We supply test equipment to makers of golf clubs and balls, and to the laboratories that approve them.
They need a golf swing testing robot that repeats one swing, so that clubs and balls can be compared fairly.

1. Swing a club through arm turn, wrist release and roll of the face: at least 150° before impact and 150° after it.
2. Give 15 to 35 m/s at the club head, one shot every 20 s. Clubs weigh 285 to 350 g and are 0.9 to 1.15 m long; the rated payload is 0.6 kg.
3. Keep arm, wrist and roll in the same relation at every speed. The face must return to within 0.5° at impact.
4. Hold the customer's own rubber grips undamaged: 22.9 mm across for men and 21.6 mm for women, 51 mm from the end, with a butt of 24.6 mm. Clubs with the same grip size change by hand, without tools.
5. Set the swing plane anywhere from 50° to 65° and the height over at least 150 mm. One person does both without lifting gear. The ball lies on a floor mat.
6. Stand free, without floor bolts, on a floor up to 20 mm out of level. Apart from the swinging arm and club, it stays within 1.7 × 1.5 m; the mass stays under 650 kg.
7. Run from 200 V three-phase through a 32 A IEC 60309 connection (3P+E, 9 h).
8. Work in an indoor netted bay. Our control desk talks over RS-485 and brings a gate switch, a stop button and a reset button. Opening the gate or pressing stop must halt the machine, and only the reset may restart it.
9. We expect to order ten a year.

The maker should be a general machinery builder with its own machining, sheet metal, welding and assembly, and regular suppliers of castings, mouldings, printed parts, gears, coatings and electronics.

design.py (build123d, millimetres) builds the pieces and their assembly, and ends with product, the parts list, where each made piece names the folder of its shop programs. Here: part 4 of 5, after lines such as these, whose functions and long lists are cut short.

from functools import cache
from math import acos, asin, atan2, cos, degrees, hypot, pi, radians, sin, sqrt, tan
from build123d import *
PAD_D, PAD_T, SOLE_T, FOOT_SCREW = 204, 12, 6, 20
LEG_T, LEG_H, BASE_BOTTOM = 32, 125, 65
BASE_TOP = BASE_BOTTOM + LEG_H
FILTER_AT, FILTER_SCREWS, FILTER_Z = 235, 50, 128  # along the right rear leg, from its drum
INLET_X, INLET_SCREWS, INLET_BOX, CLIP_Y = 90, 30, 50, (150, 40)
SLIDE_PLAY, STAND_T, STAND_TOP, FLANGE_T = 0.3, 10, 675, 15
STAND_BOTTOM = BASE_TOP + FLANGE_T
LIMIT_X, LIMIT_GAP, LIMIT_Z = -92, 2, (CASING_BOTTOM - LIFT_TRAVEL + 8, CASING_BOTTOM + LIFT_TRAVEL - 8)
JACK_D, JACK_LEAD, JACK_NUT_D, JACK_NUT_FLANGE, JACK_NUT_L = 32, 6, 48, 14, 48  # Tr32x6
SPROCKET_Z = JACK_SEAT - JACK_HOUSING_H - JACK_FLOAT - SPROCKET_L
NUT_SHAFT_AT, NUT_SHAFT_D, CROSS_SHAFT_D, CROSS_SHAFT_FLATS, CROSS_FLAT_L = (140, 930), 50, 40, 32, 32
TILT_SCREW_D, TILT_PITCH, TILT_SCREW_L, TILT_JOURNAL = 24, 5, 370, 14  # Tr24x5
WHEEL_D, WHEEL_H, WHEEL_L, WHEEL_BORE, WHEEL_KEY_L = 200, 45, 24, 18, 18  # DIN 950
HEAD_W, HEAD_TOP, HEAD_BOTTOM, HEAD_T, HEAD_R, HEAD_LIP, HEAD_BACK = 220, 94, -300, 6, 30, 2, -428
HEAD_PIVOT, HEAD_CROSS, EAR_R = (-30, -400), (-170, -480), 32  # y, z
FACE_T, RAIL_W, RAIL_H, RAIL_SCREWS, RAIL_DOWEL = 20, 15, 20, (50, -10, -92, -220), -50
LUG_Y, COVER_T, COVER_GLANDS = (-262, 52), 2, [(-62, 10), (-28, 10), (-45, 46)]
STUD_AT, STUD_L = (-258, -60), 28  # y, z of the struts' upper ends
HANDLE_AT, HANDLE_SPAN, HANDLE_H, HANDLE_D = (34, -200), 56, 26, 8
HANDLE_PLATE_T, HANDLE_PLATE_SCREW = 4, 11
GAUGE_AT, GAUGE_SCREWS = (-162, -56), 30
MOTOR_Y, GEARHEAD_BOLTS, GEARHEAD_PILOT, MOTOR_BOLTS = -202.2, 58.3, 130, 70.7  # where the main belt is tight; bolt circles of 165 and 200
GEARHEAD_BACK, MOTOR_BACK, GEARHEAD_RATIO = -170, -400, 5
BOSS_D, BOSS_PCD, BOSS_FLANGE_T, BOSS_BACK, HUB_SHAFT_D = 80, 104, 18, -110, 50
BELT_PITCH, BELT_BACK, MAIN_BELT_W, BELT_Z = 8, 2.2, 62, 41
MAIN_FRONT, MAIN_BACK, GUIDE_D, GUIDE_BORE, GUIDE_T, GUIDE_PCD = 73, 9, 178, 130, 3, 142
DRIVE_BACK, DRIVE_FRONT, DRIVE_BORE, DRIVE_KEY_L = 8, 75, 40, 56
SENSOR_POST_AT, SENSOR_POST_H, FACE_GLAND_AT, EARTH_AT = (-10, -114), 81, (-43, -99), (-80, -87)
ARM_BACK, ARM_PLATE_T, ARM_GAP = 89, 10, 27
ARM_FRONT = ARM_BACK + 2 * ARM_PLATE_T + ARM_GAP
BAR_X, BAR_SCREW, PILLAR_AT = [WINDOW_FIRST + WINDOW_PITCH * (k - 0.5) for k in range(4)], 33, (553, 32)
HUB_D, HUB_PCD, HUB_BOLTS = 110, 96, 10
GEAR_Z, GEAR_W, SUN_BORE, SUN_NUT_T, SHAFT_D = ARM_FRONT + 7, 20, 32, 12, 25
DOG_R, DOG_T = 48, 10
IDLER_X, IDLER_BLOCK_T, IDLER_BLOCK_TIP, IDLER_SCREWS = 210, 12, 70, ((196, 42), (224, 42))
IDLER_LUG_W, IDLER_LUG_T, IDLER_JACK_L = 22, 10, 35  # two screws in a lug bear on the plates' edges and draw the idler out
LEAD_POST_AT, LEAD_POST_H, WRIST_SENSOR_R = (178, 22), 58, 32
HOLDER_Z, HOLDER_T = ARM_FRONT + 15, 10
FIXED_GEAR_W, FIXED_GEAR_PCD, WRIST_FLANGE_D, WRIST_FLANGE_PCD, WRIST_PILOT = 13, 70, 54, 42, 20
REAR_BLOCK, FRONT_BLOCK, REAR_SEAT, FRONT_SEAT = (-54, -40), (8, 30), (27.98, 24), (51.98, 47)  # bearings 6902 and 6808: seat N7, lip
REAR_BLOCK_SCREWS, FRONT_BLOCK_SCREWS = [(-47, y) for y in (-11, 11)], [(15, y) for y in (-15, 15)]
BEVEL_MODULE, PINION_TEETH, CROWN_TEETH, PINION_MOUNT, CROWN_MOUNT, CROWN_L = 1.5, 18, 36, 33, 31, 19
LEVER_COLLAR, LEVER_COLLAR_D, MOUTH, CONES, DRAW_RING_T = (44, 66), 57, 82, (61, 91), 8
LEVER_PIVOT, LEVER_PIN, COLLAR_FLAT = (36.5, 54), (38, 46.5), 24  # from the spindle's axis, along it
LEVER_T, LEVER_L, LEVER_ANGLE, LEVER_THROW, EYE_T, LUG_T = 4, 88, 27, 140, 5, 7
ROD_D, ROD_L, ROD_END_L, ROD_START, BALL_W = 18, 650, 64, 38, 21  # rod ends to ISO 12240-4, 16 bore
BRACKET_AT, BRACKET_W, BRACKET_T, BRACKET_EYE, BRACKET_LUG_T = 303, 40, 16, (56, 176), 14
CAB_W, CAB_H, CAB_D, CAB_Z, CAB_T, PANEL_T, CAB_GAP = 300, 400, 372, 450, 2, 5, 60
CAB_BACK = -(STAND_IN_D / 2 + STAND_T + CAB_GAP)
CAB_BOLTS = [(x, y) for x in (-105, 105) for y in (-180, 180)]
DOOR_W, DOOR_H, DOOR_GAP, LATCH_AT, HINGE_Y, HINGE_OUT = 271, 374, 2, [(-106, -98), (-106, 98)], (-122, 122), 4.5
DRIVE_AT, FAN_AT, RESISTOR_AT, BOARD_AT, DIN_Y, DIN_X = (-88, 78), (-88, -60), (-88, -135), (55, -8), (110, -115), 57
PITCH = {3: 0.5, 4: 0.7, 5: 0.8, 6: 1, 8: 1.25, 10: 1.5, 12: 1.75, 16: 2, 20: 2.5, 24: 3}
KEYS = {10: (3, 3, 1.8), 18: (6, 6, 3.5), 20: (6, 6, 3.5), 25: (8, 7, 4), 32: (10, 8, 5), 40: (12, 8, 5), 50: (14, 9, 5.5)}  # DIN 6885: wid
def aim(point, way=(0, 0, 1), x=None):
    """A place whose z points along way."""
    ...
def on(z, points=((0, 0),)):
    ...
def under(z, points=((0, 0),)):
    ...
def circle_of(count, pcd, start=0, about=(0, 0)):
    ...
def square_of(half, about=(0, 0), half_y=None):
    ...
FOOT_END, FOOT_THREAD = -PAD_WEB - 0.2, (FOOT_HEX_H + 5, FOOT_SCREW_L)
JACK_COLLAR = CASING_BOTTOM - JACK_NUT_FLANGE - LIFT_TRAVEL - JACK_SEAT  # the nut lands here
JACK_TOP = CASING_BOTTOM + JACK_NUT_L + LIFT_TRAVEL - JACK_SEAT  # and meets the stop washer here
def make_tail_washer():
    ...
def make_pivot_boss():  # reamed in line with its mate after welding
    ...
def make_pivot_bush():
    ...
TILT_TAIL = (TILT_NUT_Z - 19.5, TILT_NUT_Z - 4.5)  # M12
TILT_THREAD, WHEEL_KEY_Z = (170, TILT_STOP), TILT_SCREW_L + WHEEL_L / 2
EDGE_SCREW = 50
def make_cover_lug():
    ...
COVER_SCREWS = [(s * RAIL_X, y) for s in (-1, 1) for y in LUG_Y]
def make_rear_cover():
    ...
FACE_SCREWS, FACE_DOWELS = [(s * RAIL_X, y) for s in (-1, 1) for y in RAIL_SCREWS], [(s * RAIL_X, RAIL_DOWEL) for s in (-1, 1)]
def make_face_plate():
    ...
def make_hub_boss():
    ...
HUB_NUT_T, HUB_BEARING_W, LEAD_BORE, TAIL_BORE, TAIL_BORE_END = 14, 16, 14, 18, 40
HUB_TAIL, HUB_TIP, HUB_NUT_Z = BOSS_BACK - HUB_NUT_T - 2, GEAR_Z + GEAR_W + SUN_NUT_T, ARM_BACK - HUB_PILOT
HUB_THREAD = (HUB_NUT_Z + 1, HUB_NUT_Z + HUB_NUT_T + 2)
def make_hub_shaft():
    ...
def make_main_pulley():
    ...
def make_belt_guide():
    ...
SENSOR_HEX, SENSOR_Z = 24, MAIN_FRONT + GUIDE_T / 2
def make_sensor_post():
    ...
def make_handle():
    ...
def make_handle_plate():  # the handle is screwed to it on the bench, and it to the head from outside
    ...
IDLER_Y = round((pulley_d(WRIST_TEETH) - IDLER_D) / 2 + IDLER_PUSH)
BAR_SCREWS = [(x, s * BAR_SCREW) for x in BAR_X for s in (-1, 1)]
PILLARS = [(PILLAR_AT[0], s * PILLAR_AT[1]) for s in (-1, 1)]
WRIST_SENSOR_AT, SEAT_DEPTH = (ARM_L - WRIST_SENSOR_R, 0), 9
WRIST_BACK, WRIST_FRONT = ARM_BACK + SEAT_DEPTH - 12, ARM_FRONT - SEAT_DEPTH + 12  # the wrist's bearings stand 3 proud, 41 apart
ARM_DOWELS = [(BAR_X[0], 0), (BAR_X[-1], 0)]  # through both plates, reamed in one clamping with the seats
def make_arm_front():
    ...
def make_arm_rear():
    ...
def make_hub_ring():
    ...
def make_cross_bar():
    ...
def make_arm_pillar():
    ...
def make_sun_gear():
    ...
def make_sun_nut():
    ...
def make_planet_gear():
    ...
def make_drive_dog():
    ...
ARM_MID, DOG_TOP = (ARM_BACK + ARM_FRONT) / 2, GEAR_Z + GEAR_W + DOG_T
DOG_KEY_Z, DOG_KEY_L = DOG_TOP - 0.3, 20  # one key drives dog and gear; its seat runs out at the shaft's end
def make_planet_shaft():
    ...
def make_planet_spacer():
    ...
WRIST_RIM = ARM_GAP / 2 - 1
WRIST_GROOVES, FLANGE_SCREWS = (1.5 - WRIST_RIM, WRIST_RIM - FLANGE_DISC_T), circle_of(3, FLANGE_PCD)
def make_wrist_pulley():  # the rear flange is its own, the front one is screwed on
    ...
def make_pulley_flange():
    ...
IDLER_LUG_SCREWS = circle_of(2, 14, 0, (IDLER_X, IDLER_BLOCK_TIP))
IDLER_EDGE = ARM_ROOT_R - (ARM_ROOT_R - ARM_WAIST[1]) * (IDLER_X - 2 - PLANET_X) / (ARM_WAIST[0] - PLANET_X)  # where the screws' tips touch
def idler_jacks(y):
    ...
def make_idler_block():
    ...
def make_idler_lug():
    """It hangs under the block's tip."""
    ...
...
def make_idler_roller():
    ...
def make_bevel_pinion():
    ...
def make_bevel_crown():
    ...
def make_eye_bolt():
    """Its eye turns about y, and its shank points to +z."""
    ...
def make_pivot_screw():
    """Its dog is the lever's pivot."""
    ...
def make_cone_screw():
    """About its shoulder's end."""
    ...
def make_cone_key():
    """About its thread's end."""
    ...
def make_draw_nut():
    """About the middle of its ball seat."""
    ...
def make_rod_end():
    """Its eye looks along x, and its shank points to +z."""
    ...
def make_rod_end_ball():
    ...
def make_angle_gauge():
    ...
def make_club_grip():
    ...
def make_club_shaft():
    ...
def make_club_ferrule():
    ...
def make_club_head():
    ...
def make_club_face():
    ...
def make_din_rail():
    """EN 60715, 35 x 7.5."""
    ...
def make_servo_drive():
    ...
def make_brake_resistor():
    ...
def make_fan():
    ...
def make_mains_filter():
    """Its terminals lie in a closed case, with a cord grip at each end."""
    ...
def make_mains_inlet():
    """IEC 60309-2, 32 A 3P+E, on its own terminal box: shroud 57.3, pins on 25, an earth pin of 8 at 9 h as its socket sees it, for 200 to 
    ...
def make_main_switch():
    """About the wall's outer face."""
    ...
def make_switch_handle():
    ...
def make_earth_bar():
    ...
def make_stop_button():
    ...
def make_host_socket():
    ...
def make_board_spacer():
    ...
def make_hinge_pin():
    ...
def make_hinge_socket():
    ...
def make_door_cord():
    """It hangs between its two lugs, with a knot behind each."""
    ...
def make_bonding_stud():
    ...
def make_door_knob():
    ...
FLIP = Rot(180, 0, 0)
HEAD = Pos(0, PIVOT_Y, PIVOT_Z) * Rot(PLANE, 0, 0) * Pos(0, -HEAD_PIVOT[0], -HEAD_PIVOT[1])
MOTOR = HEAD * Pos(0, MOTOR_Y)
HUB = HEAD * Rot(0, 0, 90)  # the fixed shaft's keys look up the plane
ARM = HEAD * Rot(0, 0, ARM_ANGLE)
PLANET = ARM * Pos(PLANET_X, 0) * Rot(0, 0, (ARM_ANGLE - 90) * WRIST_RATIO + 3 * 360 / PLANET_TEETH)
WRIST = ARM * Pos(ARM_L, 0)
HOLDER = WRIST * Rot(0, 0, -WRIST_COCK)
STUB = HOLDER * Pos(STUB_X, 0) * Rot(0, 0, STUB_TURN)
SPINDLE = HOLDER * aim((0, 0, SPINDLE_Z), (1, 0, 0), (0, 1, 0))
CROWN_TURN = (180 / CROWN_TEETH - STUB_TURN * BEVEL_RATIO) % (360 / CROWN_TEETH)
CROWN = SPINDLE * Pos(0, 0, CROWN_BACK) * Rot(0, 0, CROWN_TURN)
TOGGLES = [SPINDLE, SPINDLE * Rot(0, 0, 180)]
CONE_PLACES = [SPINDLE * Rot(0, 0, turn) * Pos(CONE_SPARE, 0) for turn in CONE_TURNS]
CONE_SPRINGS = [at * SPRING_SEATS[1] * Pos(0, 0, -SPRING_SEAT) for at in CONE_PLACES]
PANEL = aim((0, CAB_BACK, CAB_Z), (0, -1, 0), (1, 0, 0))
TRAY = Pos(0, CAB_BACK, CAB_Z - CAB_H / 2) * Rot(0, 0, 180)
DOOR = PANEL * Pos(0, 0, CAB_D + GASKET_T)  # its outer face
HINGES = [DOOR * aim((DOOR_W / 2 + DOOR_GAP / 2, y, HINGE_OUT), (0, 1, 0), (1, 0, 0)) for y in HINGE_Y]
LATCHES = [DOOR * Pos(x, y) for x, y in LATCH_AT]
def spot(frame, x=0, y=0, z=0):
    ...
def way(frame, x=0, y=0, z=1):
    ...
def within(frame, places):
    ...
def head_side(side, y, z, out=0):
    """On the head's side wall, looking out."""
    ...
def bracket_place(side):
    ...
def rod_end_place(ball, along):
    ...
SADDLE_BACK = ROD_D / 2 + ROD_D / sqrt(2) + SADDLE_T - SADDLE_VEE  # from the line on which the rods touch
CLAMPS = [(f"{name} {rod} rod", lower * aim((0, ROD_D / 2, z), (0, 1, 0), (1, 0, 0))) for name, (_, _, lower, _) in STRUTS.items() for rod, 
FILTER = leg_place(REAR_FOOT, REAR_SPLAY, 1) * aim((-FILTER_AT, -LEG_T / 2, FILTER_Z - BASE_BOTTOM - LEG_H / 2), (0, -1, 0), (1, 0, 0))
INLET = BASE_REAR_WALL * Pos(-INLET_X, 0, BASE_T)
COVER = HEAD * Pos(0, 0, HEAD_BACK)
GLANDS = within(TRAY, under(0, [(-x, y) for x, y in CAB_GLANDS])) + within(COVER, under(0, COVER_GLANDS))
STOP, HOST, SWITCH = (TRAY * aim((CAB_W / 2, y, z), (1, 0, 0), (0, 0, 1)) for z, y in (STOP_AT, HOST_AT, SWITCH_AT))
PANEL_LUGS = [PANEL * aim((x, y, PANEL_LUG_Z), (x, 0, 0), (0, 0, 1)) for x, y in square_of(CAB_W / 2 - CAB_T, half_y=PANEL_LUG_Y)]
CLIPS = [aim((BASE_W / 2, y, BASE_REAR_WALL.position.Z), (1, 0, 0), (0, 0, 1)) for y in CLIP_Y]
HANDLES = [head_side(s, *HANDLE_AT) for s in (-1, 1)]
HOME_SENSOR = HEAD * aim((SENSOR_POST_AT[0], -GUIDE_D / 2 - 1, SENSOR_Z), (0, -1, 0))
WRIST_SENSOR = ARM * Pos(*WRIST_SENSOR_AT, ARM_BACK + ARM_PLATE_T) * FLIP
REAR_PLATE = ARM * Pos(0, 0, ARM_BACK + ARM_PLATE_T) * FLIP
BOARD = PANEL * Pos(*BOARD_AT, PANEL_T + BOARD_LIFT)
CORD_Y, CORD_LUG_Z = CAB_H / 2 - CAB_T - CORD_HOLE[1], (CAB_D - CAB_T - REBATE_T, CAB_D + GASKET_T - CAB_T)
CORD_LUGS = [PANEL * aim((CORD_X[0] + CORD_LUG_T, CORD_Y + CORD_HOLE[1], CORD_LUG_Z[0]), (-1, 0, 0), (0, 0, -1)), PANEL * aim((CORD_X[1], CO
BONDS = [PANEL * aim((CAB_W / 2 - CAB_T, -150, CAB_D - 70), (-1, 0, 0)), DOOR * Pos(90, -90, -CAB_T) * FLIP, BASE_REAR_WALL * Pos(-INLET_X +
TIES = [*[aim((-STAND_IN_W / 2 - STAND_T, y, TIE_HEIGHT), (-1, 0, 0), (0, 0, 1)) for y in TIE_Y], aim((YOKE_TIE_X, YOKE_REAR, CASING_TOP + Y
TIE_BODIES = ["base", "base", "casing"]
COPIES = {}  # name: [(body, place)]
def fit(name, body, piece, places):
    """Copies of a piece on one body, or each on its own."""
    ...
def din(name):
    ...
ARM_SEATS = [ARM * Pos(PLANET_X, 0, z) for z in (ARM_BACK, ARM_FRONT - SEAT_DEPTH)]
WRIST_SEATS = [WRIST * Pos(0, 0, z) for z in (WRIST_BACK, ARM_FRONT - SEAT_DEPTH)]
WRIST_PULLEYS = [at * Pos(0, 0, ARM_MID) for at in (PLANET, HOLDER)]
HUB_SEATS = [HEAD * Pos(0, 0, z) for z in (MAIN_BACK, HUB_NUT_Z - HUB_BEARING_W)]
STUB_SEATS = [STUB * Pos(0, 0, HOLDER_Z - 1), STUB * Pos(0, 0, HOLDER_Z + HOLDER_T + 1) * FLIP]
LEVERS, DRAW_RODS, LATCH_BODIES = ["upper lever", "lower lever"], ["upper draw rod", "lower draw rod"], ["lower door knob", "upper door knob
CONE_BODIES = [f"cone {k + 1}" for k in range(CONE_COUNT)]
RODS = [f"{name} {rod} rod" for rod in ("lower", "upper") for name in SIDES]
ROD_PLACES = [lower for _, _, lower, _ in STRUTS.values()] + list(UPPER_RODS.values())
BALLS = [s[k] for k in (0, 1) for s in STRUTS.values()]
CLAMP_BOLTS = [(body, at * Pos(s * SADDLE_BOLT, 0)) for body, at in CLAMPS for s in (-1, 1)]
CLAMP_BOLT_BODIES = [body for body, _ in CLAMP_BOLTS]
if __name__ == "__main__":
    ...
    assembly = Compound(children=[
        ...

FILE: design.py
        *fit("Cover lug", "head", make_cover_lug(), within(COVER, under(COVER_T, COVER_SCREWS))),  # Cover lug
        *fit("Pivot boss", "head", make_pivot_boss(), [head_side(s, *HEAD_PIVOT) for s in (-1, 1)]),  # Pivot boss
        *fit("Pivot bush", "head", make_pivot_bush(), [head_side(s, *HEAD_PIVOT) for s in (-1, 1)]),  # Pivot bush
        *fit("Rear cover", "head", make_rear_cover(), COVER),  # Rear cover
        *fit("Cover screw", "head", cap_screw(5, 12), within(COVER, under(0, COVER_SCREWS))),  # Cover screw
        *fit("Handle", "head", make_handle(), [at * Pos(0, 0, HANDLE_PLATE_T) for at in HANDLES]),  # Handle
        *fit("Handle plate", "head", make_handle_plate(), HANDLES),  # Handle plate
        *fit("Handle screw", "head", sunk_screw(5, 12), [at * on_it for at in HANDLES for on_it in under(0, circle_of(2, HANDLE_SPAN))]),  # Handle screw
        *fit("Handle plate screw", "head", cap_screw(5, 10), [at * on_it for at in HANDLES for on_it in on(HANDLE_PLATE_T, circle_of(2, 2 * HANDLE_PLATE_SCREW, 90))]),  # Handle plate screw
        *fit("Angle gauge", "head", make_angle_gauge(), head_side(-1, *GAUGE_AT)),  # Angle gauge
        *fit("Gauge bush", "head", ring(4.2, 6.04, 16), head_side(-1, *GAUGE_AT) * FLIP),  # Gauge bush
        *fit("Gauge screw", "head", cap_screw(4, 30), within(head_side(-1, *GAUGE_AT), on(23, circle_of(2, GAUGE_SCREWS)))),  # Gauge screw
        *fit("Face plate", "head", make_face_plate(), HEAD),  # Face plate
        *fit("Face screw", "head", cap_screw(6, 25), within(HEAD, on(-6.5, FACE_SCREWS))),  # Face screw
        *fit("Face dowel", "head", dowel(6, 30), within(HEAD, under(-2, FACE_DOWELS))),  # Face dowel
        *fit("Edge screw", "head", sunk_screw(6, 16), [HEAD * aim((s * EDGE_SCREW, HEAD_BOTTOM, -FACE_T / 2), (0, -1, 0)) for s in (-1, 1)]),  # Edge screw
        *fit("Earth screw", "head", cap_screw(6, 30), HEAD * Pos(*EARTH_AT, 1.6)),  # Earth screw
        *fit("Earth nut", "head", nut(6), HEAD * Pos(*EARTH_AT, -FACE_T) * FLIP),  # Earth nut
        *fit("Earth washer", "head", ring(6.4, 18, 1.6), HEAD * Pos(*EARTH_AT)),  # Earth washer
        *fit("Hub boss", "head", make_hub_boss(), HUB),  # Hub boss
        *fit("Boss screw", "head", cap_screw(10, 35), within(HEAD, under(-FACE_T - BOSS_FLANGE_T, circle_of(6, BOSS_PCD)))),  # Boss screw
        *fit("Hub shaft", "head", make_hub_shaft(), HUB),  # Hub shaft
        *fit("Hub shaft key", "head", key(HUB_SHAFT_D, 56), HUB * Pos(0, 0, BOSS_BACK / 2)),  # Hub shaft key
        *fit("Hub lock nut", "head", make_lock_nut(), [HUB * Pos(0, 0, BOSS_BACK) * FLIP, HUB * Pos(0, 0, HUB_NUT_Z)]),  # Hub lock nut
        *fit("Hub bearing inner", "head", inner_ring("7010"), HUB_SEATS),  # Hub bearing inner
        *fit("Hub bearing outer", "arm", outer_ring("7010"), HUB_SEATS),  # Hub bearing outer
        *fit("Sun gear", "head", make_sun_gear(), HUB * Pos(0, 0, GEAR_Z)),  # Sun gear
        *fit("Sun key", "head", key(SUN_BORE, 16), HUB * Pos(0, 0, GEAR_Z + 9.5)),  # Sun key
        *fit("Sun nut", "head", make_sun_nut(), HUB * Pos(0, 0, GEAR_Z + GEAR_W)),  # Sun nut
        *fit("Gearhead", "head", make_gearhead(), MOTOR),  # Gearhead
        *fit("Gearhead output", "drive pulley", make_gearhead_output(), MOTOR),  # Gearhead output
        *fit("Gearhead input", "servo rotor", make_gearhead_input(), MOTOR),  # Gearhead input
        *fit("Gearhead screw", "head", cap_screw(10, 25), within(MOTOR, on(-10.5, square_of(GEARHEAD_BOLTS)))),  # Gearhead screw
        *fit("Servo motor", "head", make_servo_motor(), MOTOR),  # Servo motor
        *fit("Servo rotor", "servo rotor", make_servo_rotor(), MOTOR),  # Servo rotor
        *fit("Motor screw", "head", cap_screw(12, 35), within(MOTOR, under(GEARHEAD_BACK - 18, square_of(MOTOR_BOLTS)))),  # Motor screw
        *fit("Drive pulley", "drive pulley", make_drive_pulley(), MOTOR),  # Drive pulley
        *fit("Drive key", "drive pulley", key(DRIVE_BORE, DRIVE_KEY_L), MOTOR * Pos(0, 0, GEARHEAD_KEY_Z)),  # Drive key
        *fit("Main belt", "head", make_main_belt(), HEAD * Pos(0, 0, BELT_Z)),  # Main belt
        *fit("Sensor post", "head", make_sensor_post(), HEAD * Pos(*SENSOR_POST_AT)),  # Sensor post
        *fit("Sensor post screw", "head", cap_screw(10, 35), HEAD * Pos(*SENSOR_POST_AT, -FACE_T) * FLIP),  # Sensor post screw
        *fit("Home sensor", "head", proximity_switch(8, 46), HOME_SENSOR),  # Home sensor
        *fit("Face gland", "head", gland(12, 6), HEAD * Pos(*FACE_GLAND_AT)),  # Face gland
        *fit("Main pulley", "arm", make_main_pulley(), ARM),  # Main pulley
        *fit("Belt guide", "arm", make_belt_guide(), [ARM * Pos(0, 0, MAIN_BACK) * FLIP, ARM * Pos(0, 0, MAIN_FRONT)]),  # Belt guide
        *fit("Guide screw", "arm", cap_screw(4, 12), within(ARM, under(MAIN_BACK - GUIDE_T, circle_of(6, GUIDE_PCD)) + on(MAIN_FRONT + GUIDE_T, circle_of(6, GUIDE_PCD)))),  # Guide screw
        *fit("Arm rear", "arm", make_arm_rear(), REAR_PLATE),  # Arm rear
        *fit("Arm front", "arm", make_arm_front(), ARM * Pos(0, 0, ARM_FRONT - ARM_PLATE_T)),  # Arm front
        *fit("Hub ring", "arm", make_hub_ring(), ARM * Pos(0, 0, ARM_BACK + ARM_PLATE_T)),  # Hub ring
        *fit("Hub bolt", "arm", cap_screw(6, 60), within(ARM, on(ARM_FRONT, circle_of(HUB_BOLTS, HUB_PCD, 18)))),  # Hub bolt
        *fit("Cross bar", "arm", make_cross_bar(), within(ARM, on(ARM_BACK + ARM_PLATE_T, [(x, 0) for x in BAR_X]))),  # Cross bar
        *fit("Arm pillar", "arm", make_arm_pillar(), within(ARM, on(ARM_BACK + ARM_PLATE_T, PILLARS))),  # Arm pillar
        *fit("Arm dowel", "arm", dowel(5, 45), within(ARM, on(ARM_BACK + 1, ARM_DOWELS))),  # Arm dowel
        *fit("Front plate screw", "arm", sunk_screw(5, 20), within(ARM, on(ARM_FRONT, BAR_SCREWS + PILLARS))),  # Front plate screw
        *fit("Rear plate screw", "arm", sunk_screw(5, 20), within(ARM, under(ARM_BACK, BAR_SCREWS + PILLARS))),  # Rear plate screw
        *fit("Arm bearing outer", "arm", outer_ring("6905"), ARM_SEATS),  # Arm bearing outer
        *fit("Arm bearing inner", "planet", inner_ring("6905"), ARM_SEATS),  # Arm bearing inner
        *fit("Wrist bearing outer", "arm", outer_ring("6005"), WRIST_SEATS),  # Wrist bearing outer
        *fit("Wrist bearing inner", "holder", inner_ring("6005"), WRIST_SEATS),  # Wrist bearing inner
        *fit("Planet shaft", "planet", make_planet_shaft(), PLANET),  # Planet shaft
        *fit("Planet spacer", "planet", make_planet_spacer(), PLANET * Pos(0, 0, ARM_FRONT)),  # Planet spacer
        *fit("Planet gear", "planet", make_planet_gear(), PLANET * Pos(0, 0, GEAR_Z)),  # Planet gear
        *fit("Drive dog", "planet", make_drive_dog(), PLANET * Pos(0, 0, GEAR_Z + GEAR_W)),  # Drive dog
        *fit("Dog screw", "planet", sunk_screw(8, 40), PLANET * Pos(DOG_R, 0, GEAR_Z) * FLIP),  # Dog screw
        *fit("Dog nut", "planet", insert_nut(8), PLANET * Pos(DOG_R, 0, DOG_TOP)),  # Dog nut
        *fit("Dog key", "planet", make_dog_key(), PLANET * Pos(0, 0, DOG_KEY_Z)),  # Dog key
        *fit("Arm key", ["planet", "holder"], key(SHAFT_D, 20), WRIST_PULLEYS),  # Arm key
        *fit("Wrist pulley", ["planet", "holder"], make_wrist_pulley(), WRIST_PULLEYS),  # Wrist pulley
        *fit("Pulley flange", ["planet", "holder"], make_pulley_flange(), [at * Pos(0, 0, WRIST_GROOVES[1]) for at in WRIST_PULLEYS]),  # Pulley flange
        *fit("Flange screw", ["planet"] * 3 + ["holder"] * 3, sunk_screw(3, 8), [at * on_it for at in WRIST_PULLEYS for on_it in on(WRIST_RIM, FLANGE_SCREWS)]),  # Flange screw
        *fit("Wrist belt", "arm", make_wrist_belt(), ARM * Pos(0, 0, ARM_MID)),  # Wrist belt
        *fit("Idler block", "arm", make_idler_block(), ARM * Pos(0, 0, ARM_FRONT)),  # Idler block
        *fit("Idler washer", "arm", ring(5.3, 10, 1), within(ARM, on(ARM_FRONT + IDLER_BLOCK_T, IDLER_SCREWS))),  # Idler washer
        *fit("Idler screw", "arm", cap_screw(5, 20), within(ARM, on(ARM_FRONT + IDLER_BLOCK_T + 1, IDLER_SCREWS))),  # Idler screw
        *fit("Idler lug", "arm", make_idler_lug(), ARM),  # Idler lug
        *fit("Idler lug screw", "arm", cap_screw(4, 20), within(ARM, on(ARM_FRONT + IDLER_BLOCK_T, IDLER_LUG_SCREWS))),  # Idler lug screw
        *fit("Idler jack screw", "arm", hex_bolt(5, IDLER_JACK_L), within(ARM, idler_jacks(IDLER_EDGE + IDLER_JACK_L))),  # Idler jack screw
        *fit("Idler jack nut", "arm", nut(5, 2.5), within(ARM, idler_jacks(IDLER_BLOCK_TIP + IDLER_LUG_T / 2))),  # Idler jack nut
        *fit("Idler stud", "arm", make_idler_stud(), ARM * Pos(IDLER_X, IDLER_Y)),  # Idler stud
        *fit("Idler roller", "idler roller", make_idler_roller(), ARM * Pos(IDLER_X, IDLER_Y, ARM_MID)),  # Idler roller
        *fit("Lead post", "arm", make_lead_post(), ARM * Pos(*LEAD_POST_AT, ARM_FRONT)),  # Lead post
        *fit("Lead bush", "arm", ring(4.2, 6.04, 16), ARM * Pos(*LEAD_POST_AT, ARM_FRONT) * aim((-8, 0, LEAD_POST_H - 7), (1, 0, 0))),  # Lead bush
        *fit("Wrist sensor", "arm", proximity_switch(8, 26), WRIST_SENSOR),  # Wrist sensor
        *fit("Sensor nut", ["head", "arm"], nut(8, 4), [HEAD * aim((SENSOR_POST_AT[0], SENSOR_POST_AT[1] - SENSOR_HEX / 2, SENSOR_Z), (0, -1, 0), (1, 0, 0)), WRIST_SENSOR * Pos(0, 0, ARM_PLATE_T)]),  # Sensor nut
        *fit("Fixed gear", "arm", make_fixed_gear(), WRIST * Pos(0, 0, ARM_FRONT)),  # Fixed gear
        *fit("Fixed gear screw", "arm", sunk_screw(4, 20), within(WRIST, on(ARM_FRONT + FIXED_GEAR_W, circle_of(4, FIXED_GEAR_PCD, 45)))),  # Fixed gear screw
        *fit("Wrist shaft", "holder", make_wrist_shaft(), HOLDER),  # Wrist shaft
        *fit("Wrist flange screw", "holder", cap_screw(5, 14), within(HOLDER, under(WRIST_FRONT + 6.5, circle_of(4, WRIST_FLANGE_PCD)))),  # Wrist flange screw
        *fit("Wrist dowel", "holder", dowel(5, 20), within(HOLDER, on(HOLDER_Z - 10, WRIST_DOWELS))),  # Wrist dowel
        *fit("Holder plate", "holder", make_holder_plate(), HOLDER * Pos(0, 0, HOLDER_Z)),  # Holder plate
        *fit("Front block", "holder", make_front_block(), SPINDLE * Pos(0, 0, FRONT_BLOCK[0])),  # Front block
        *fit("Rear block", "holder", make_rear_block(), SPINDLE * Pos(0, 0, REAR_BLOCK[1]) * Rot(0, 180, 0)),  # Rear block
        *fit("Block screw", "holder", sunk_screw(5, 16), within(HOLDER, under(HOLDER_Z, REAR_BLOCK_SCREWS + FRONT_BLOCK_SCREWS))),  # Block screw
        *fit("Stub bearing outer", "holder", outer_ring("F6803"), STUB_SEATS),  # Stub bearing outer
        *fit("Stub bearing inner", "stub", inner_ring("F6803"), STUB_SEATS),  # Stub bearing inner
        *fit("Stub shaft", "stub", make_stub_shaft(), STUB),  # Stub shaft
        *fit("Roll gear", "stub", make_roll_gear(), STUB * Pos(0, 0, ROLL_GEAR_Z)),  # Roll gear
        *fit("Roll gear screw", "stub", sunk_screw(4, 12), within(STUB, on(ROLL_GEAR_Z + ROLL_GEAR_W, ROLL_SCREWS))),  # Roll gear screw
        *fit("Stub spacer", "stub", make_stub_spacer(), STUB * Pos(0, 0, HOLDER_Z + 4)),  # Stub spacer
        *fit("Bevel pinion", "stub", make_bevel_pinion(), STUB * Pos(0, 0, PINION_Z)),  # Bevel pinion
        *fit("Pinion key", "stub", key(10, 8), STUB * Pos(0, 0, PINION_Z + 6)),  # Pinion key
        *fit("Pinion washer", "stub", ring(4.3, 12, 1), STUB * Pos(0, 0, PINION_Z + PINION_L)),  # Pinion washer
        *fit("Pinion screw", "stub", cap_screw(4, 8), STUB * Pos(0, 0, PINION_Z + PINION_L + 1)),  # Pinion screw
        *fit("Front bearing outer", "holder", outer_ring("6808"), SPINDLE * Pos(0, 0, FRONT_BLOCK[1] - 7)),  # Front bearing outer
        *fit("Front bearing inner", "spindle", inner_ring("6808"), SPINDLE * Pos(0, 0, FRONT_BLOCK[1] - 7)),  # Front bearing inner
        *fit("Rear bearing outer", "holder", outer_ring("6902"), SPINDLE * Pos(0, 0, REAR_BLOCK[0])),  # Rear bearing outer
        *fit("Rear bearing inner", "spindle", inner_ring("6902"), SPINDLE * Pos(0, 0, REAR_BLOCK[0])),  # Rear bearing inner
        *fit("Spindle", "spindle", make_spindle(), SPINDLE),  # Spindle
        *fit("Butt cup", "spindle", make_butt_cup(), SPINDLE),  # Butt cup
        *fit("Spindle spacer", "spindle", make_spindle_spacer(), SPINDLE * Pos(0, 0, CROWN_BACK + CROWN_L)),  # Spindle spacer
        *fit("Bevel crown", "spindle", make_bevel_crown(), CROWN),  # Bevel crown
        *fit("Crown screw", "spindle", cap_screw(6, 16), [at * aim((TAIL_FLAT + 16, 0, CROWN_BACK + CROWN_SCREW_Z), (1, 0, 0)) for at in TOGGLES]),  # Crown screw
        *fit("Tail washer", "spindle", make_tail_washer(), CROWN * FLIP),  # Tail washer
        *fit("Tail screw", "spindle", cap_screw(5, 12), CROWN * FLIP * Pos(0, 0, 3)),  # Tail screw
        *fit("Lever collar", "spindle", make_lever_collar(), SPINDLE * Pos(0, 0, LEVER_COLLAR[0])),  # Lever collar
        *fit("Collar set screw", "spindle", set_screw(5, 6), [SPINDLE * aim((0, s * (COLLAR_SEAT / 2 + 6), sum(LEVER_COLLAR) / 2), (0, s, 0)) for s in (-1, 1)]),  # Collar set screw
        *fit("Grip cone", CONE_BODIES, make_grip_cone(), CONE_PLACES),  # Grip cone
        *fit("Cone spring", CONE_BODIES, make_cone_spring(), CONE_SPRINGS),  # Cone spring
        *fit("Cone key", "spindle", make_cone_key(), [SPINDLE * Rot(0, 0, turn) * aim((CONE_KEY_R, 0, CONE_KEY_Z), (1, 0, 0)) for turn in CONE_TURNS]),  # Cone key
        *fit("Cone screw", CONE_BODIES, make_cone_screw(), [at * Pos(CONE_SCREW, 0, CONES[1]) for at in CONE_PLACES]),  # Cone screw
        *fit("Draw ring", "chuck", make_draw_ring(), SPINDLE * Pos(0, 0, CONES[1])),  # Draw ring
        *fit("Toggle lever", LEVERS, make_toggle_lever(), [at * aim((LEVER_PIVOT[0], LEVER_Y, LEVER_PIVOT[1]), (0, 1, 0), (0, 0, 1)) for at in TOGGLES]),  # Toggle lever
        *fit("Toggle link", LEVERS, make_toggle_link(), [at * aim((LEVER_PIVOT[0], -LEVER_Y - LEVER_T, LEVER_PIVOT[1]), (0, 1, 0), (0, 0, 1)) for at in TOGGLES]),  # Toggle link
        *fit("Toggle pin", LEVERS, dowel(4, 12), [at * aim((LEVER_PIN[0], -6, LEVER_PIN[1]), (0, 1, 0)) for at in TOGGLES]),  # Toggle pin
        *fit("Pivot screw", "spindle", make_pivot_screw(), [at * aim((LEVER_PIVOT[0], s * (LUG_Y0 + LUG_T), LEVER_PIVOT[1]), (0, s, 0)) for at in TOGGLES for s in (-1, 1)]),  # Pivot screw
        *fit("Draw rod", DRAW_RODS, make_eye_bolt(), [at * Pos(LEVER_PIN[0], 0, LEVER_PIN[1]) for at in TOGGLES]),  # Draw rod
        *fit("Draw nut", DRAW_RODS * 2, make_draw_nut(), [at * seat for seat in (Pos(LEVER_PIN[0], 0, BALL_Z), Pos(LEVER_PIN[0], 0, RELEASE_Z) * FLIP) for at in TOGGLES]),  # Draw nut
        *fit("Club grip", "club", make_club_grip(), SPINDLE),  # Club grip
        *fit("Club shaft", "club", make_club_shaft(), SPINDLE),  # Club shaft
        *fit("Club ferrule", "club", make_club_ferrule(), SPINDLE),  # Club ferrule
        *fit("Club head", "club", make_club_head(), SPINDLE),  # Club head
        *fit("Club face", "club", make_club_face(), SPINDLE),  # Club face
        *fit("Strut bracket", "base", make_strut_bracket(), [bracket_place(s) for s in (-1, 1)]),  # Strut bracket
        *fit("Bracket screw", "base", hex_bolt(10, 40), [bracket_place(s) * aim((0, BASE_BOTTOM - 40, 0), (0, -1, 0)) for s in (-1, 1)]),  # Bracket screw
        *fit("Bracket nut", "base", nut(10, 5), [bracket_place(s) * aim((0, BRACKET_JAW - JAW_T, 0), (0, -1, 0)) for s in (-1, 1)]),  # Bracket nut
        *fit("Eye bolt", "base", hex_bolt(16, 55), [at * Pos(0, 0, -BALL_W / 2 - 3 - BRACKET_LUG_T) * FLIP for at in BALLS[:2]]),  # Eye bolt
        *fit("Eye washer", "base", ring(17, 30, 3), [at * Pos(0, 0, -BALL_W / 2 - 3) for at in BALLS[:2]]),  # Eye washer
        *fit("Strut stud", "head", make_strut_stud(), [head_side(s, *STUD_AT) for s in (-1, 1)]),  # Strut stud
        *fit("Stud nut", "head", nut(16, 8), [head_side(s, *STUD_AT, -HEAD_T) * FLIP * Rot(0, 0, 30) for s in (-1, 1)]),  # Stud nut
        *fit("Eye nut", ["base", "base", "head", "head"], nut(16), [at * Pos(0, 0, BALL_W / 2) for at in BALLS]),  # Eye nut
        *fit("Rod end ball", ["base", "base", "head", "head"], make_rod_end_ball(), BALLS),  # Rod end ball
        *fit("Rod end", RODS, make_rod_end(), [rod_end_place(ball, way(at)) for ball, at in zip(BALLS, ROD_PLACES)]),  # Rod end
        *fit("Rod lock nut", RODS, nut(16, 8), [at * Pos(0, 0, ROD_END_L) for at in ROD_PLACES]),  # Rod lock nut
        *fit("Strut rod", RODS, make_strut_rod(), [at * Pos(0, 0, ROD_START) for at in ROD_PLACES]),  # Strut rod
        *fit("Strut saddle", [body for body, _ in CLAMPS] * 2, make_strut_saddle(), [at * turn * Pos(0, 0, -SADDLE_BACK) for turn in (Rot(0, 0, 0), FLIP) for _, at in CLAMPS]),  # Strut saddle
        *fit("Clamp bolt", CLAMP_BOLT_BODIES, hex_bolt(10, 80), [at * FLIP * Pos(0, 0, SADDLE_BACK) for _, at in CLAMP_BOLTS]),  # Clamp bolt
        *fit("Clamp washer", CLAMP_BOLT_BODIES, ring(10.5, 20, 2), [at * Pos(0, 0, SADDLE_BACK) for _, at in CLAMP_BOLTS]),  # Clamp washer
        *fit("Clamp nut", CLAMP_BOLT_BODIES, nut(10), [at * Pos(0, 0, SADDLE_BACK + 2) for _, at in CLAMP_BOLTS]),  # Clamp nut
        *fit("Cabinet tray", "base", make_cabinet_tray(), TRAY),  # Cabinet tray
        *fit("Cabinet hood", "base", make_cabinet_hood(), Pos(0, CAB_BACK, CAB_Z + CAB_H / 2) * FLIP),  # Cabinet hood
        *fit("Cabinet back", "base", make_cabinet_back(), PANEL),  # Cabinet back
        *fit("Panel lug", "base", make_cover_lug(), PANEL_LUGS),  # Panel lug
        *fit("Case screw", "base", cap_screw(5, 12), [at * Pos(0, 0, CAB_T) for at in PANEL_LUGS]),  # Case screw
        *fit("Cabinet bolt", "base", cap_screw(8, 16), within(PANEL, on(PANEL_T, CAB_BOLTS))),  # Cabinet bolt
        *fit("Door frame", "base", make_door_frame(), PANEL * Pos(0, 0, CAB_D - CAB_T)),  # Door frame
        *fit("Door rebate", "base", make_door_rebate(), PANEL * Pos(0, 0, CAB_D - CAB_T - REBATE_T)),  # Door rebate
        *fit("Weld nut", "base", nut(6, 5, 11), within(PANEL, under(CAB_D - CAB_T - REBATE_T, LATCH_AT))),  # Weld nut
        *fit("Door gasket", "base", make_door_gasket(), PANEL * Pos(0, 0, CAB_D - CAB_T)),  # Door gasket
        *fit("Door", "door", make_door(), DOOR * Pos(0, 0, -CAB_T)),  # Door
        *fit("Hinge pin", "base", make_hinge_pin(), HINGES),  # Hinge pin
        *fit("Hinge socket", "door", make_hinge_socket(), HINGES),  # Hinge socket
        *fit("Door knob", LATCH_BODIES, make_door_knob(), LATCHES),  # Door knob
        *fit("Cord lug", ["base", "door"], make_cord_lug(), CORD_LUGS),  # Cord lug
        *fit("Door cord", "base", make_door_cord(), PANEL * Pos(0, CORD_Y, sum(CORD_LUG_Z) / 2 - CORD_HOLE[0])),  # Door cord
        *fit("Bonding stud", ["base", "door", "base"], make_bonding_stud(), BONDS),  # Bonding stud
        *fit("Bonding nut", ["base", "door", "base"], nut(6), [at * Pos(0, 0, 1) for at in BONDS]),  # Bonding nut

        *fit("Servo drive", "base", make_servo_drive(), PANEL * Pos(*DRIVE_AT, PANEL_T)),  # Servo drive
        *fit("Drive screw", "base", cap_screw(5, 8), within(PANEL, on(PANEL_T + 3, DRIVE_SCREWS))),  # Drive screw
        *fit("Earth bar", "base", make_earth_bar(), PANEL * Pos(*EARTH_BAR_AT, PANEL_T)),  # Earth bar
        *fit("Stud washer", "base", ring(5.3, 10, 1), within(PANEL, on(PANEL_T + 10, EARTH_STUDS))),  # Stud washer
        *fit("Earth stud", "base", cap_screw(5, 16), within(PANEL, on(PANEL_T + 11, EARTH_STUDS))),  # Earth stud
        *fit("Brake resistor", "base", make_brake_resistor(), PANEL * Pos(*RESISTOR_AT, PANEL_T)),  # Brake resistor
        *fit("DIN rail", "base", make_din_rail(), within(PANEL, on(PANEL_T, [(DIN_X, y) for y in DIN_Y]))),  # DIN rail
        *fit("Panel screw", "base", cap_screw(4, 6), within(PANEL, on(PANEL_T + 2, RESISTOR_SCREWS) + on(PANEL_T + 1, DIN_SCREWS))),  # Panel screw
        *fit("Fan", "base", make_fan(), PANEL * Pos(*FAN_AT, PANEL_T)),  # Fan
        *fit("Fan screw", "base", cap_screw(4, 30), within(PANEL, on(PANEL_T + 25, FAN_SCREWS))),  # Fan screw
        *din("Breaker"),  # Breaker
        *din("Contactor"),  # Contactor
        *din("Safety relay"),  # Safety relay
        *din("Power supply"),  # Power supply
        *din("Control breaker"),  # Control breaker
        *din("Lift reverser"),  # Lift reverser
        *din("Terminal block"),  # Terminal block
        *fit("Interface board", "base", make_interface_board(), BOARD),  # Interface board
        *fit("Board spacer", "base", make_board_spacer(), within(PANEL, on(PANEL_T, BOARD_POSTS))),  # Board spacer
        *fit("Board screw", "base", cap_screw(3, 14), within(BOARD, on(1.6, BOARD_SCREWS))),  # Board screw
        *fit("Stop button", "base", make_stop_button(), STOP),  # Stop button
        *fit("Stop button nut", "base", nut(22, 5, 27), STOP * Pos(0, 0, -CAB_T) * FLIP),  # Stop button nut
        *fit("Host socket", "base", make_host_socket(), HOST),  # Host socket
        *fit("Main switch", "base", make_main_switch(), SWITCH),  # Main switch
        *fit("Switch handle", "base", make_switch_handle(), SWITCH),  # Switch handle
        *fit("Cable gland", ["base"] * 6 + ["head"] * 3, gland(20, 14), GLANDS),  # Cable gland
        *fit("Gland nut", ["base"] * 6 + ["head"] * 3 + ["base"], nut(20, 5, 24), [at * Pos(0, 0, -CAB_T) * FLIP for at in [*GLANDS, HOST]]),  # Gland nut
        *fit("Tie cradle", TIE_BODIES, make_tie_cradle(), TIES),  # Tie cradle
        *fit("Cradle screw", TIE_BODIES, sunk_screw(5, 12), [at * Pos(0, 0, CRADLE_SEAT) for at in TIES]),  # Cradle screw
        *fit("Cable tie", TIE_BODIES, make_cable_tie(), TIES),  # Cable tie
        *fit("Cable clip", "base", make_cable_clip(), CLIPS),  # Cable clip
        *fit("Clip screw", "base", cap_screw(5, 10), [at * Pos(0, 0, CLIP_T) for at in CLIPS]),  # Clip screw
        *fit("Mains filter", "base", make_mains_filter(), FILTER),  # Mains filter
        *fit("Filter screw", "base", cap_screw(5, 10), within(FILTER, on(2, circle_of(2, 2 * FILTER_SCREWS)))),  # Filter screw
        *fit("Mains inlet", "base", make_mains_inlet(), INLET),  # Mains inlet
        *fit("Inlet screw", "base", cap_screw(5, 60), within(INLET, on(INLET_BOX, square_of(INLET_SCREWS)))),  # Inlet screw
    ])

    # ============================================================ what the pieces are
    def made(material, finish, *names, **more):
        return {name: {"folder": name.lower().replace(" ", "_"), "material": material, "finish": finish, **more} for name in names}

    def standard(size, *names, finish="zinc steel"):
        return {name: {"bought": size, "finish": finish} for name in names}

    def unit(name, finish, material, grams, *threads, **more):
        return {"bought": name, "finish": finish, "material": material, "grams": grams, **({"threads": list(threads)} if threads else {}), **more}

    def thread(male, d, start, end, pitch=None):
        """From one point to another, or between two heights on the z axis."""
        start, end = ((0, 0, z) if isinstance(z, (int, float)) else z for z in (start, end))
        return {"male": male, "d": d, "pitch": pitch or PITCH[d], "from": start, "to": end}

    STEEL, BLUE, IVORY, BLACK, NYLON = "mild steel S235", "#23719c paint", "#e3e1d6 paint", "blackened steel", "#3f86d8 plastic"
    BRIGHT, ALLOY, DARK_ALLOY, RUBBER = "zinc steel", "aluminium", "#4d5661 anodised aluminium", "black rubber"
    GEARHEAD, SERVO, GEAR_MOTOR = "planetary gearbox 5:1, 142 flange, shaft 40, 450 N m", "AC servomotor 3.5 kW 200 V, 16.7 N m, 50 N m peak, with 24 V brake and absolute encoder", "geared brake motor 200 W 200 V three-phase, 25:1, 60 rpm, with multi-turn encoder 24 V RS-485"
    CLUB, ROD_END = "golf club with strung face", "rod end ISO 12240-4 K16, female M16"
    ISOLATOR = "three-pole main switch 32 A, padlockable, for a 22 mm hole"
    IDLER = "toothed idler 8M, 20 teeth x 22, on sealed bearings, stud M8"
    pieces = {
        **made(STEEL, BLUE, "Drum tube", "Drum cap", "Drum floor", "Front leg", "Rear leg", "Filter leg", "Base deck", "Base side", "Base front", "Base rear", "Base nose", "Foot flange", "Top flange",
               "Stand front", "Stand left", "Stand right", "Lock bar", "Cabinet spacer", "Casing half", "Casing floor", "Yoke deck", "Cheek", "Apron", "Head left", "Head right", "Collar plate",
               "Collar web", "Face rail", "Cover lug", "Pivot boss", "Rear cover", "Hatch cover"),
        **made(STEEL, BLUE, "Stand rear", threads=[thread(False, 12, (-LIMIT_X, z - STAND_BOTTOM, 0), (-LIMIT_X, z - STAND_BOTTOM, STAND_T), 1) for z in LIMIT_Z]),
        **made(STEEL, "steel", "Drum ballast"),
        **made(STEEL, BLACK, "Foot pad", "Face plate", "Jack housing", "Motor nut bar"),
        **made(STEEL, BRIGHT, "Handle", "Handle plate", "Belt guide"),
        **made("steel C45", BRIGHT, "Trunnion", "Small end washer", "Large end washer", "Nut shaft washer", "Tail washer", "Sun gear", "Drive dog", "Toggle lever", "Toggle link", "Strut saddle"),
        **made("steel C45", BLACK, "Hub boss", "Cross shaft", "Planet spacer", "Stub spacer", "Spindle spacer", "Strut bracket", "Draw ring", "Stop sleeve", "Strut rod"),
        **made("steel C45", BRIGHT, "Strut stud", threads=[thread(True, 16, STUD_TAIL, -4), thread(True, 16, STUD_L + BALL_W - 2, STUD_TIP)]),
        **made("steel C45", BRIGHT, "Pad washer", folder="tail_washer"),
        **made("steel C45", BLACK, "Levelling screw", threads=[thread(True, FOOT_SCREW, *FOOT_THREAD)]),
        **made("spring steel", "steel", "Cone spring"),
        **made("steel C45", BRIGHT, "Sensor post", threads=[thread(False, 8, (0, SENSOR_HEX / 2, SENSOR_Z), (0, -SENSOR_HEX / 2, SENSOR_Z), 1)]),
        **made("steel C45", BRIGHT, "Sun nut", threads=[thread(False, 30, 0, SUN_NUT_T, 1.5)]),
        **made("steel C45", "steel", "Jack screw", threads=[thread(True, JACK_D, JACK_COLLAR + 12, JACK_TOP, JACK_LEAD)]),
        **made("steel C45", BLACK, "Tilt screw", threads=[thread(True, TILT_SCREW_D, *TILT_THREAD, TILT_PITCH), thread(True, 12, *TILT_TAIL)]),
        **made("alloy steel 42CrMo4", "steel", "Planet shaft", "Wrist shaft", "Stub shaft"),
        **made("alloy steel 42CrMo4", "steel", "Hub shaft", threads=[thread(True, 30, GEAR_Z + GEAR_W + 2, HUB_TIP, 1.5), thread(True, HUB_SHAFT_D, HUB_TAIL, BOSS_BACK, 1.5), thread(True, HUB_SHAFT_D, *HUB_THREAD, 1.5)]),
        **made("alloy steel 42CrMo4", BLACK, "Spindle"),
        **made("phosphor bronze", "bronze", "Pivot bush", "Thrust washer", "Lock pad"),
        **made("phosphor bronze", "bronze", "Jack nut", threads=[thread(False, JACK_D, -JACK_NUT_FLANGE, JACK_NUT_L, JACK_LEAD)]),
        **made("phosphor bronze", "bronze", "Nut shaft", threads=[thread(False, TILT_SCREW_D, (-NUT_SHAFT_D / 2, 0, 0), (NUT_SHAFT_D / 2, 0, 0), TILT_PITCH)]),
        **made("acetal (POM)", "#2b2724 plastic", "Slide strip"),
        **made("acetal (POM)", NYLON, "Planet gear", "Fixed gear", "Roll gear"),  # acetal doesn't swell, and keeps their small backlash
        **made("aluminium 7075-T6", DARK_ALLOY, "Arm front"),
        **made("aluminium 7075-T6", DARK_ALLOY, "Arm rear", threads=[thread(False, 8, (*WRIST_SENSOR_AT, 0), (*WRIST_SENSOR_AT, ARM_PLATE_T), 1)]),
        **made("aluminium 7075-T6", "#22252a anodised aluminium", "Holder plate", "Rear block", "Wrist pulley", "Hub ring", "Grip cone"),
        **made("aluminium 6061-T6", "#85878a anodised aluminium", "Main pulley"),
        **made("aluminium 6061-T6", DARK_ALLOY, "Cross bar", "Arm pillar", "Pulley flange"),
        **made("aluminium 6061-T6", DARK_ALLOY, "Idler lug", threads=[thread(False, 5, at.position, spot(at, 0, 0, -IDLER_LUG_T)) for at in idler_jacks(IDLER_BLOCK_TIP + IDLER_LUG_T / 2)]),
        **made("aluminium 7075-T6", ALLOY, "Front block", "Lever collar"),
        **made("aluminium 6061-T6", ALLOY, "Idler block", "Butt cup"),
        **made("aluminium 6061-T6", ALLOY, "Lead post", threads=[thread(True, 5, -7, -1.8)]),
        **made("steel DC01", IVORY, "Cabinet tray", "Cabinet hood", "Door frame", "Door rebate", "Door"),
        **made(STEEL, IVORY, "Cabinet back", "Panel lug", "Cord lug"),
        **made("steel DC01", BLACK, "Strip shim", "Trunnion shim"),
        **made("rubber", RUBBER, "Foot sole"),
        **made("foam", "black foam", "Door gasket"),
        **made("FR4", "green", "Interface board"),
        **standard("ISO4762 M3x14", "Board screw"),
        **standard("ISO4762 M4x6", "Panel screw"),
        **standard("ISO4762 M4x8", "Pinion screw"),
        **standard("ISO4762 M4x12", "Guide screw"),
        **standard("ISO4762 M4x20", "Idler lug screw"),
        **standard("ISO4762 M4x30", "Fan screw", "Gauge screw"),
        **standard("ISO4762 M5x8", "Drive screw"),
        **standard("ISO4762 M5x10", "Filter screw", "Hatch screw", "Handle plate screw", "Clip screw"),
        **standard("ISO4762 M5x12", "Cover screw", "Tail screw", "Pad screw", "Case screw"),
        **standard("ISO4762 M5x14", "Wrist flange screw"),
        **standard("ISO4762 M5x16", "Earth stud"),
        **standard("ISO4762 M5x20", "Idler screw"),
        **standard("ISO4762 M5x60", "Inlet screw"),
        **standard("ISO4762 M6x30", "Earth screw"),
        **standard("ISO4762 M6x16", "Crown screw"),
        **standard("ISO4762 M6x25", "Face screw", finish=BLACK),
        **standard("ISO4762 M6x60", "Hub bolt", finish=BLACK),
        **standard("ISO4762 M8x16", "Cabinet bolt"),
        **standard("ISO4762 M8x25", "Jack housing screw"),
        **standard("ISO4762 M10x25", "Gearhead screw", finish=BLACK),
        **standard("ISO4762 M10x30", "Stand bolt"),
        **standard("ISO4762 M10x35", "Boss screw", "Sensor post screw"),
        **standard("ISO4762 M12x35", "Motor screw"),
        **standard("ISO10642 M3x8", "Flange screw"),
        **standard("ISO10642 M4x12", "Roll gear screw"),
        **standard("ISO10642 M4x20", "Fixed gear screw"),
        **standard("ISO10642 M5x12", "Cradle screw", "Handle screw"),
        **standard("ISO10642 M5x14", "Strip screw", finish=BLACK),
        **standard("ISO10642 M5x16", "Block screw"),
        **standard("ISO10642 M5x20", "Front plate screw", "Rear plate screw"),
        **standard("ISO10642 M6x16", "Edge screw", finish=BLACK),
        **standard("ISO10642 M8x20", "Small end screw"),
        **standard("ISO10642 M8x40", "Dog screw"),
        **standard("ISO10642 M10x25", "Large end screw"),
        **standard("ISO4017 M5x35", "Idler jack screw", finish=BLACK),
        **standard("ISO4017 M8x40", "Lift motor screw"),
        **standard("ISO4017 M10x40", "Bracket screw"),
        **standard("ISO4017 M10x80", "Clamp bolt"),
        **standard("ISO4017 M12x25", "Trunnion bolt"),
        **standard("ISO4017 M16x55", "Eye bolt"),
        **standard("ISO4026 M5x6", "Collar set screw"),
        **standard("ISO4032 M6", "Earth nut", "Bonding nut"),
        **standard("ISO4032 M10", "Clamp nut"),
        **standard("ISO4032 M16", "Eye nut"),
        **standard("ISO4035 M5", "Idler jack nut"),
        **standard("ISO4035 M8x1", "Sensor nut"),
        **standard("ISO4035 M10", "Bracket nut"),
        **standard("ISO4035 M16", "Stud nut", "Rod lock nut"),
        **standard("ISO4035 M20", "Foot lock nut"),
        **standard("ISO7040 M8", "Dog nut"),
        **standard("ISO7040 M12", "Tilt nut"),
        **standard("ISO7089 M5", "Idler washer", "Stud washer"),
        **standard("ISO7089 M10", "Clamp washer"),
        **standard("ISO7089 M12", "Trunnion washer", "Tilt washer"),
        **standard("ISO7089 M16", "Eye washer"),
        **standard("ISO2338 5x20", "Wrist dowel", finish="steel"),
        **standard("ISO2338 5x45", "Arm dowel", finish="steel"),
        **standard("ISO2338 6x30", "Face dowel", finish="steel"),
        **standard("BEARING 6205", "Jack bearing outer", "Jack bearing inner", finish="steel"),
        **standard("BEARING 6005", "Wrist bearing outer", "Wrist bearing inner", finish="steel"),  # C0 5.85 kN, against 2.6 with the rated payload at full speed
        **standard("BEARING 6902", "Rear bearing outer", "Rear bearing inner", finish="steel"),
        **{f"{name} bearing {part}": unit(size, "steel", "steel", grams) for name, size, masses in (("Hub", "sealed angular-contact ball bearing 7010, 50 x 80 x 16", (170, 90)),
           ("Arm", "sealed ball bearing 6905, 25 x 42 x 9", (27, 16)), ("Stub", "sealed flanged ball bearing F6803, 17 x 26 x 5", (6, 3)), ("Front", "sealed ball bearing 6808, 40 x 52 x 7", (20, 13))) for part, grams in zip(("outer", "inner"), masses)},
        **{name: unit(f"parallel key DIN 6885 A {KEYS[d][0]}x{KEYS[d][1]}x{length}", "steel", "steel", round(key(d, length).volume * 0.00785, 1)) for name, d, length in (("Sprocket key", 20, 22),
           ("Handwheel key", WHEEL_BORE, WHEEL_KEY_L), ("Hub shaft key", 50, 56), ("Sun key", 32, 16), ("Drive key", DRIVE_BORE, DRIVE_KEY_L), ("Arm key", 25, 20), ("Pinion key", 10, 8))},
        "Dog key": unit("parallel key DIN 6885 AB 8x7x20", "steel", "steel", 8.4),
        "Pinion washer": unit("large washer ISO 7093 M4", BRIGHT, "steel", 1),
        "Earth washer": unit("large washer ISO 7093 M6", BRIGHT, "steel", 3),
        "Hub lock nut": unit("self-locking shaft nut GUK M50x1.5, 70 x 14", "steel", "steel", 170, thread(False, HUB_SHAFT_D, 0, HUB_NUT_T, 1.5)),
        "Lock knob": unit("star knob 42 with stud M10x35", "black plastic", "bakelite", 60, thread(True, 10, 0, KNOB_STUD - 9)),
        "Limit switch": unit("inductive proximity switch M12, range 4 mm, make and break outputs, 24 V 10 mA", "nickel", "brass", 25, thread(True, 12, 0, 41, 1)),
        "Limit switch nut": unit("sensor nut M12x1", "nickel", "brass", 4, thread(False, 12, 0, 4, 1)),
        "Home sensor": unit("inductive proximity switch M8 x 46, range 2 mm, 24 V 10 mA", "nickel", "brass", 12, thread(True, 8, 0, 42, 1)),
        "Wrist sensor": unit("inductive proximity switch M8 x 26, range 2 mm on all metals, 24 V 10 mA", "nickel", "brass", 8, thread(True, 8, 0, 22, 1)),
        "Sprocket": unit("sprocket 08B-1, 18 teeth, bore 20 with keyway", BLACK, "steel", 600),
        "Chain": unit("roller chain 08B-1, 64 links", BLACK, "steel", 560),
        "Load cell": unit("ring load cell 10 kN, 88 x 52 x 20, with two limit outputs, set to 0.3 and 3.6 kN, 24 V 30 mA", "steel", "steel", 520),
        "Jack nut screw": unit("shoulder screw ISO 7379 10 x 35, M8", BLACK, "steel", 35, thread(True, 8, -13, 0)),
        "Lift motor": unit(GEAR_MOTOR, "#8c9296 paint", "aluminium", 6800),
        "Lift motor shaft": unit(GEAR_MOTOR, "steel", "steel", 480, thread(False, 8, SPROCKET_Z - BASE_TOP + 0.5, SPROCKET_Z - BASE_TOP + 18.5)),
        "Handwheel": unit("three-spoke handwheel DIN 950, 200, bore 18 with keyway", "chrome", "aluminium", 650),
        "Nose plug": unit("ribbed insert for square tube 120 x 120 x 6", "black plastic", "PE", 75),
        "Tie cradle": unit("screw-mount cable tie cradle 22 x 16 x 9", "black plastic", "PA6", 2),
        "Cable tie": unit("cable tie 7.6 x 150", "black plastic", "PA6", 1.5),
        "Cable clip": unit("P-clip for a 12 mm cable", "black plastic", "PA6", 2),
        "Angle gauge": unit("inclinometer with display, 40 x 38, 24 V 20 mA, RS-485", ALLOY, "aluminium", 90),
        "Gearhead": unit(GEARHEAD, BLACK, "steel", 11000, *[thread(False, 10, (x, y, -FACE_T), (x, y, -FACE_T - 18)) for x, y in square_of(GEARHEAD_BOLTS)],
                         *[thread(False, 12, (x, y, GEARHEAD_BACK), (x, y, GEARHEAD_BACK + 20)) for x, y in square_of(MOTOR_BOLTS)]),
        "Gearhead output": unit(GEARHEAD, "steel", "steel", 3000, thread(False, 10, DRIVE_FRONT - 0.5, DRIVE_FRONT - 22.5)),
        "Gearhead input": unit(GEARHEAD, "steel", "steel", 1000),
        "Servo motor": unit(SERVO, "black paint", "aluminium", 17500),
        "Servo rotor": unit(SERVO, "steel", "steel", 7500),
        "Drive pulley": unit("stock timing pulley 8M, 26 teeth x 67, steel, sold bored 40 and keyed", BRIGHT, "steel", 860),
        "Main belt": unit("toothed belt 776-8M-62, polyurethane on carbon cord, 6.9 kN working pull", RUBBER, "rubber", 230),  # it pulls 2.3 kN in a swing, and 5.5 at the drive's peak
        "Wrist belt": unit("toothed belt 1280-8M-20, aramid cord", RUBBER, "rubber", 145),
        "Idler stud": unit(IDLER, "steel", "steel", 30, thread(True, 8, ARM_FRONT, ARM_FRONT + IDLER_BLOCK_T - 1)),
        "Idler roller": unit(IDLER, BLACK, "aluminium", 100),
        "Bevel pinion": unit("stock ground straight bevel gear, module 1.5, 18 teeth, sold faced and keyed, bore 10", "steel", "steel", 30),
        "Bevel crown": unit("stock ground straight bevel gear, module 1.5, 36 teeth, sold faced and tapped, bore 15", "steel", "steel", 175, *[thread(False, 6, (*a, CROWN_SCREW_Z), (*b, CROWN_SCREW_Z)) for a, b in zip(circle_of(2, CROWN_HUB, -CROWN_TURN), circle_of(2, 15, -CROWN_TURN))]),
        **{name: unit("cable sleeve 4 x 6 x 16", RUBBER, "rubber", 0.3) for name in ("Lead bush", "Gauge bush")},
        "Cone screw": unit("shoulder screw 4 x 8, M3", BLACK, "steel", 2, thread(True, 3, -CONE_THREAD, 0)),
        "Cone key": unit("dog-point set screw ISO 4028 M4x6, 45H", BLACK, "steel", 0.4, thread(True, 4, 0, 4)),
        "Pivot screw": unit("dog-point set screw ISO 4028 M6x10, 45H", BLACK, "steel", 1.6, thread(True, 6, -LUG_T, 0)),
        "Toggle pin": unit("hardened dowel pin ISO 8734 4x12", "steel", "steel", 1.2),
        "Draw rod": unit("eye bolt M4x60, 8.8", BRIGHT, "steel", 7, thread(True, 4, 25, 60)),
        "Draw nut": unit("self-locking ball-seat nut M4", BRIGHT, "steel", 1.5, thread(False, 4, -4.5, 1.5)),
        "Rod end": unit(ROD_END, BRIGHT, "steel", 180, thread(False, 16, ROD_START - 4, ROD_END_L)),
        "Rod end ball": unit(ROD_END, "chrome", "steel", 50),
        "Club grip": unit(CLUB, "#d9dbe6 rubber", "rubber", 42, prop=True),
        "Club shaft": unit(CLUB, "#2b3f86 paint", "carbon fibre", 48, prop=True),
        "Club ferrule": unit(CLUB, "#c8322c plastic", "ABS", 2, prop=True),
        "Club head": unit(CLUB, ALLOY, "aluminium", 187, prop=True),
        "Club face": unit(CLUB, "#ddd6d0 plastic", "PA6", 6, prop=True),
        "Hinge pin": unit("weld-on lift-off hinge 8 x 48, pin half", IVORY, "steel", 14),
        "Hinge socket": unit("weld-on lift-off hinge 8 x 48, socket half", IVORY, "steel", 8),
        "Weld nut": unit("weld nut DIN 929 M6", IVORY, "steel", 3, thread(False, 6, 0, 5)),
        "Bonding stud": unit("weld stud ISO 13918 M6x10", "copper", "steel", 2.5, thread(True, 6, 1, 10)),
        "Door cord": unit("braided polyester cord, 4 mm", "black fabric", "fabric", 5),
        "Door knob": unit("key-locking cabinet knob 36 with M6 stud", "chrome", "zinc", 95, thread(True, 6, -12, 0)),
        "Servo drive": unit("servo drive 3.5 kW 200 V, 17 A, 51 A peak, with two-channel safe torque off", "#c9c9c2 plastic", "ABS", 2400),
        "Brake resistor": unit("aluminium-clad braking resistor 20 ohm 100 W, with thermal switch 150 C", ALLOY, "aluminium", 220),
        "Fan": unit("fan 80 x 25, 24 V 2 W", "black plastic", "PBT", 85),
        "DIN rail": unit("top-hat rail EN 60715 35 x 7.5 x 170", BRIGHT, "steel", 58),
        "Breaker": unit("three-pole circuit breaker 30 A, for DIN rail", "light grey plastic", "PA6", 350),
        "Contactor": unit("three-pole contactor 32 A with mirror contact, coil 24 V 3 W, for DIN rail", "dark grey plastic", "PA6", 480),
        "Safety relay": unit("two-channel safety relay PL e, 24 V 4 W, monitored reset, two instant and two delayed contacts 6 A, for DIN rail", "yellow plastic", "PC", 240),
        "Main switch": unit(ISOLATOR, "dark grey plastic", "PA6", 150, thread(True, 22, 0, 8, 1.5)),
        "Switch handle": unit(ISOLATOR, "red plastic", "PA6", 45, thread(False, 22, 0, 10, 1.5)),
        "Earth bar": unit("five-way earth bar, 100 x 12 x 10", "brass", "brass", 95),
        "Power supply": unit("power supply 200 V to 24 V 2.5 A, for DIN rail", "light grey plastic", "PC", 330),
        "Control breaker": unit("three-pole circuit breaker 4 A, for DIN rail", "light grey plastic", "PA6", 330),
        "Lift reverser": unit("interlocked reversing starter with motor breaker 1 to 1.6 A and earth terminal, coils 24 V 3 W, for DIN rail", "dark grey plastic", "PA6", 420),
        "Terminal block": unit("five-way terminal block 41 A with earth, for DIN rail", "light grey plastic", "PA6", 110),
        "Board spacer": unit("nylon spacer 3.2 x 6 x 8", "white plastic", "PA6", 0.2),
        "Stop button": unit("emergency stop button 22 mm, two break contacts, 24 V 3 A", "red plastic", "PA6", 55, thread(True, 22, -14, 0, 1.5)),
        "Stop button nut": unit("panel nut M22x1.5", "black plastic", "PA6", 2, thread(False, 22, 0, 5, 1.5)),
        "Host socket": unit("keyed round socket M20, 12 poles, for the control desk", "nickel", "brass", 25, thread(True, 20, -12, 0, 1.5)),
        "Cable gland": unit("cable gland M20x1.5", "black plastic", "PA6", 9, thread(True, 20, -9, 0, 1.5)),
        "Gland nut": unit("gland lock nut M20x1.5", "black plastic", "PA6", 2, thread(False, 20, 0, 5, 1.5)),
        "Face gland": unit("brass cable gland M12x1.5", "brass", "brass", 14, thread(True, 12, -9, 0, 1.5)),
        "Mains filter": unit("three-phase mains filter 250 V 30 A, in a closed case with cord grips", "#b9bcc0 paint", "steel", 600),
        "Mains inlet": unit("wall inlet IEC 60309, 3P+E 9 h, 250 V 32 A, with terminal box and cord grips", "#2a55a8 plastic", "PA6", 330),
    }

    # ============================================================ joins
    def every(name):
        return [f"{name}-{k + 1}" for k in range(len(COPIES[name]))]

    def each(name):
        return every(name) if name in COPIES else [name]

    def joined(kind, first, *others):
        """Copy with copy where they are as many; else all with all."""
        return [[a, b, kind] for other in others for a, b in (zip(each(first), each(other)) if len(each(first)) == len(each(other)) else ((a, b) for a in each(first) for b in each(other)))]

    # The screws of arm, holder and shaft ends, the pivot screws, the cone keys and the sun nut are set with thread locker.
    joins = [  # welds are MAG fillets, TIG on the cabinet, and stud welds for the earths; bearings have C3 play and are stopped by shoulders
        *joined("weld", "Drum tube", "Drum cap", "Drum floor"), *joined("weld", "Drum tube-3", "Drum ballast-1"), *joined("weld", "Drum tube-4", "Drum ballast-2"), *joined("glue", "Foot pad", "Foot sole"),
        *[[leg, f"Drum tube-{k + 1}", "weld"] for k, leg in enumerate(("Front leg-1", "Front leg-2", "Rear leg-1", "Filter leg-1"))],
        *joined("weld", "Base side-1", "Front leg-1", "Rear leg"), *joined("weld", "Base side-2", "Front leg-2", "Filter leg"),
        *joined("weld", "Base deck", "Base side", "Base front", "Base rear"), *joined("weld", "Base side", "Base front", "Base rear"), *joined("weld", "Base front", "Base nose"),
        *[join for flange in ("Foot flange", "Top flange") for join in joined("weld", flange, "Stand front", "Stand rear", "Stand left", "Stand right")],
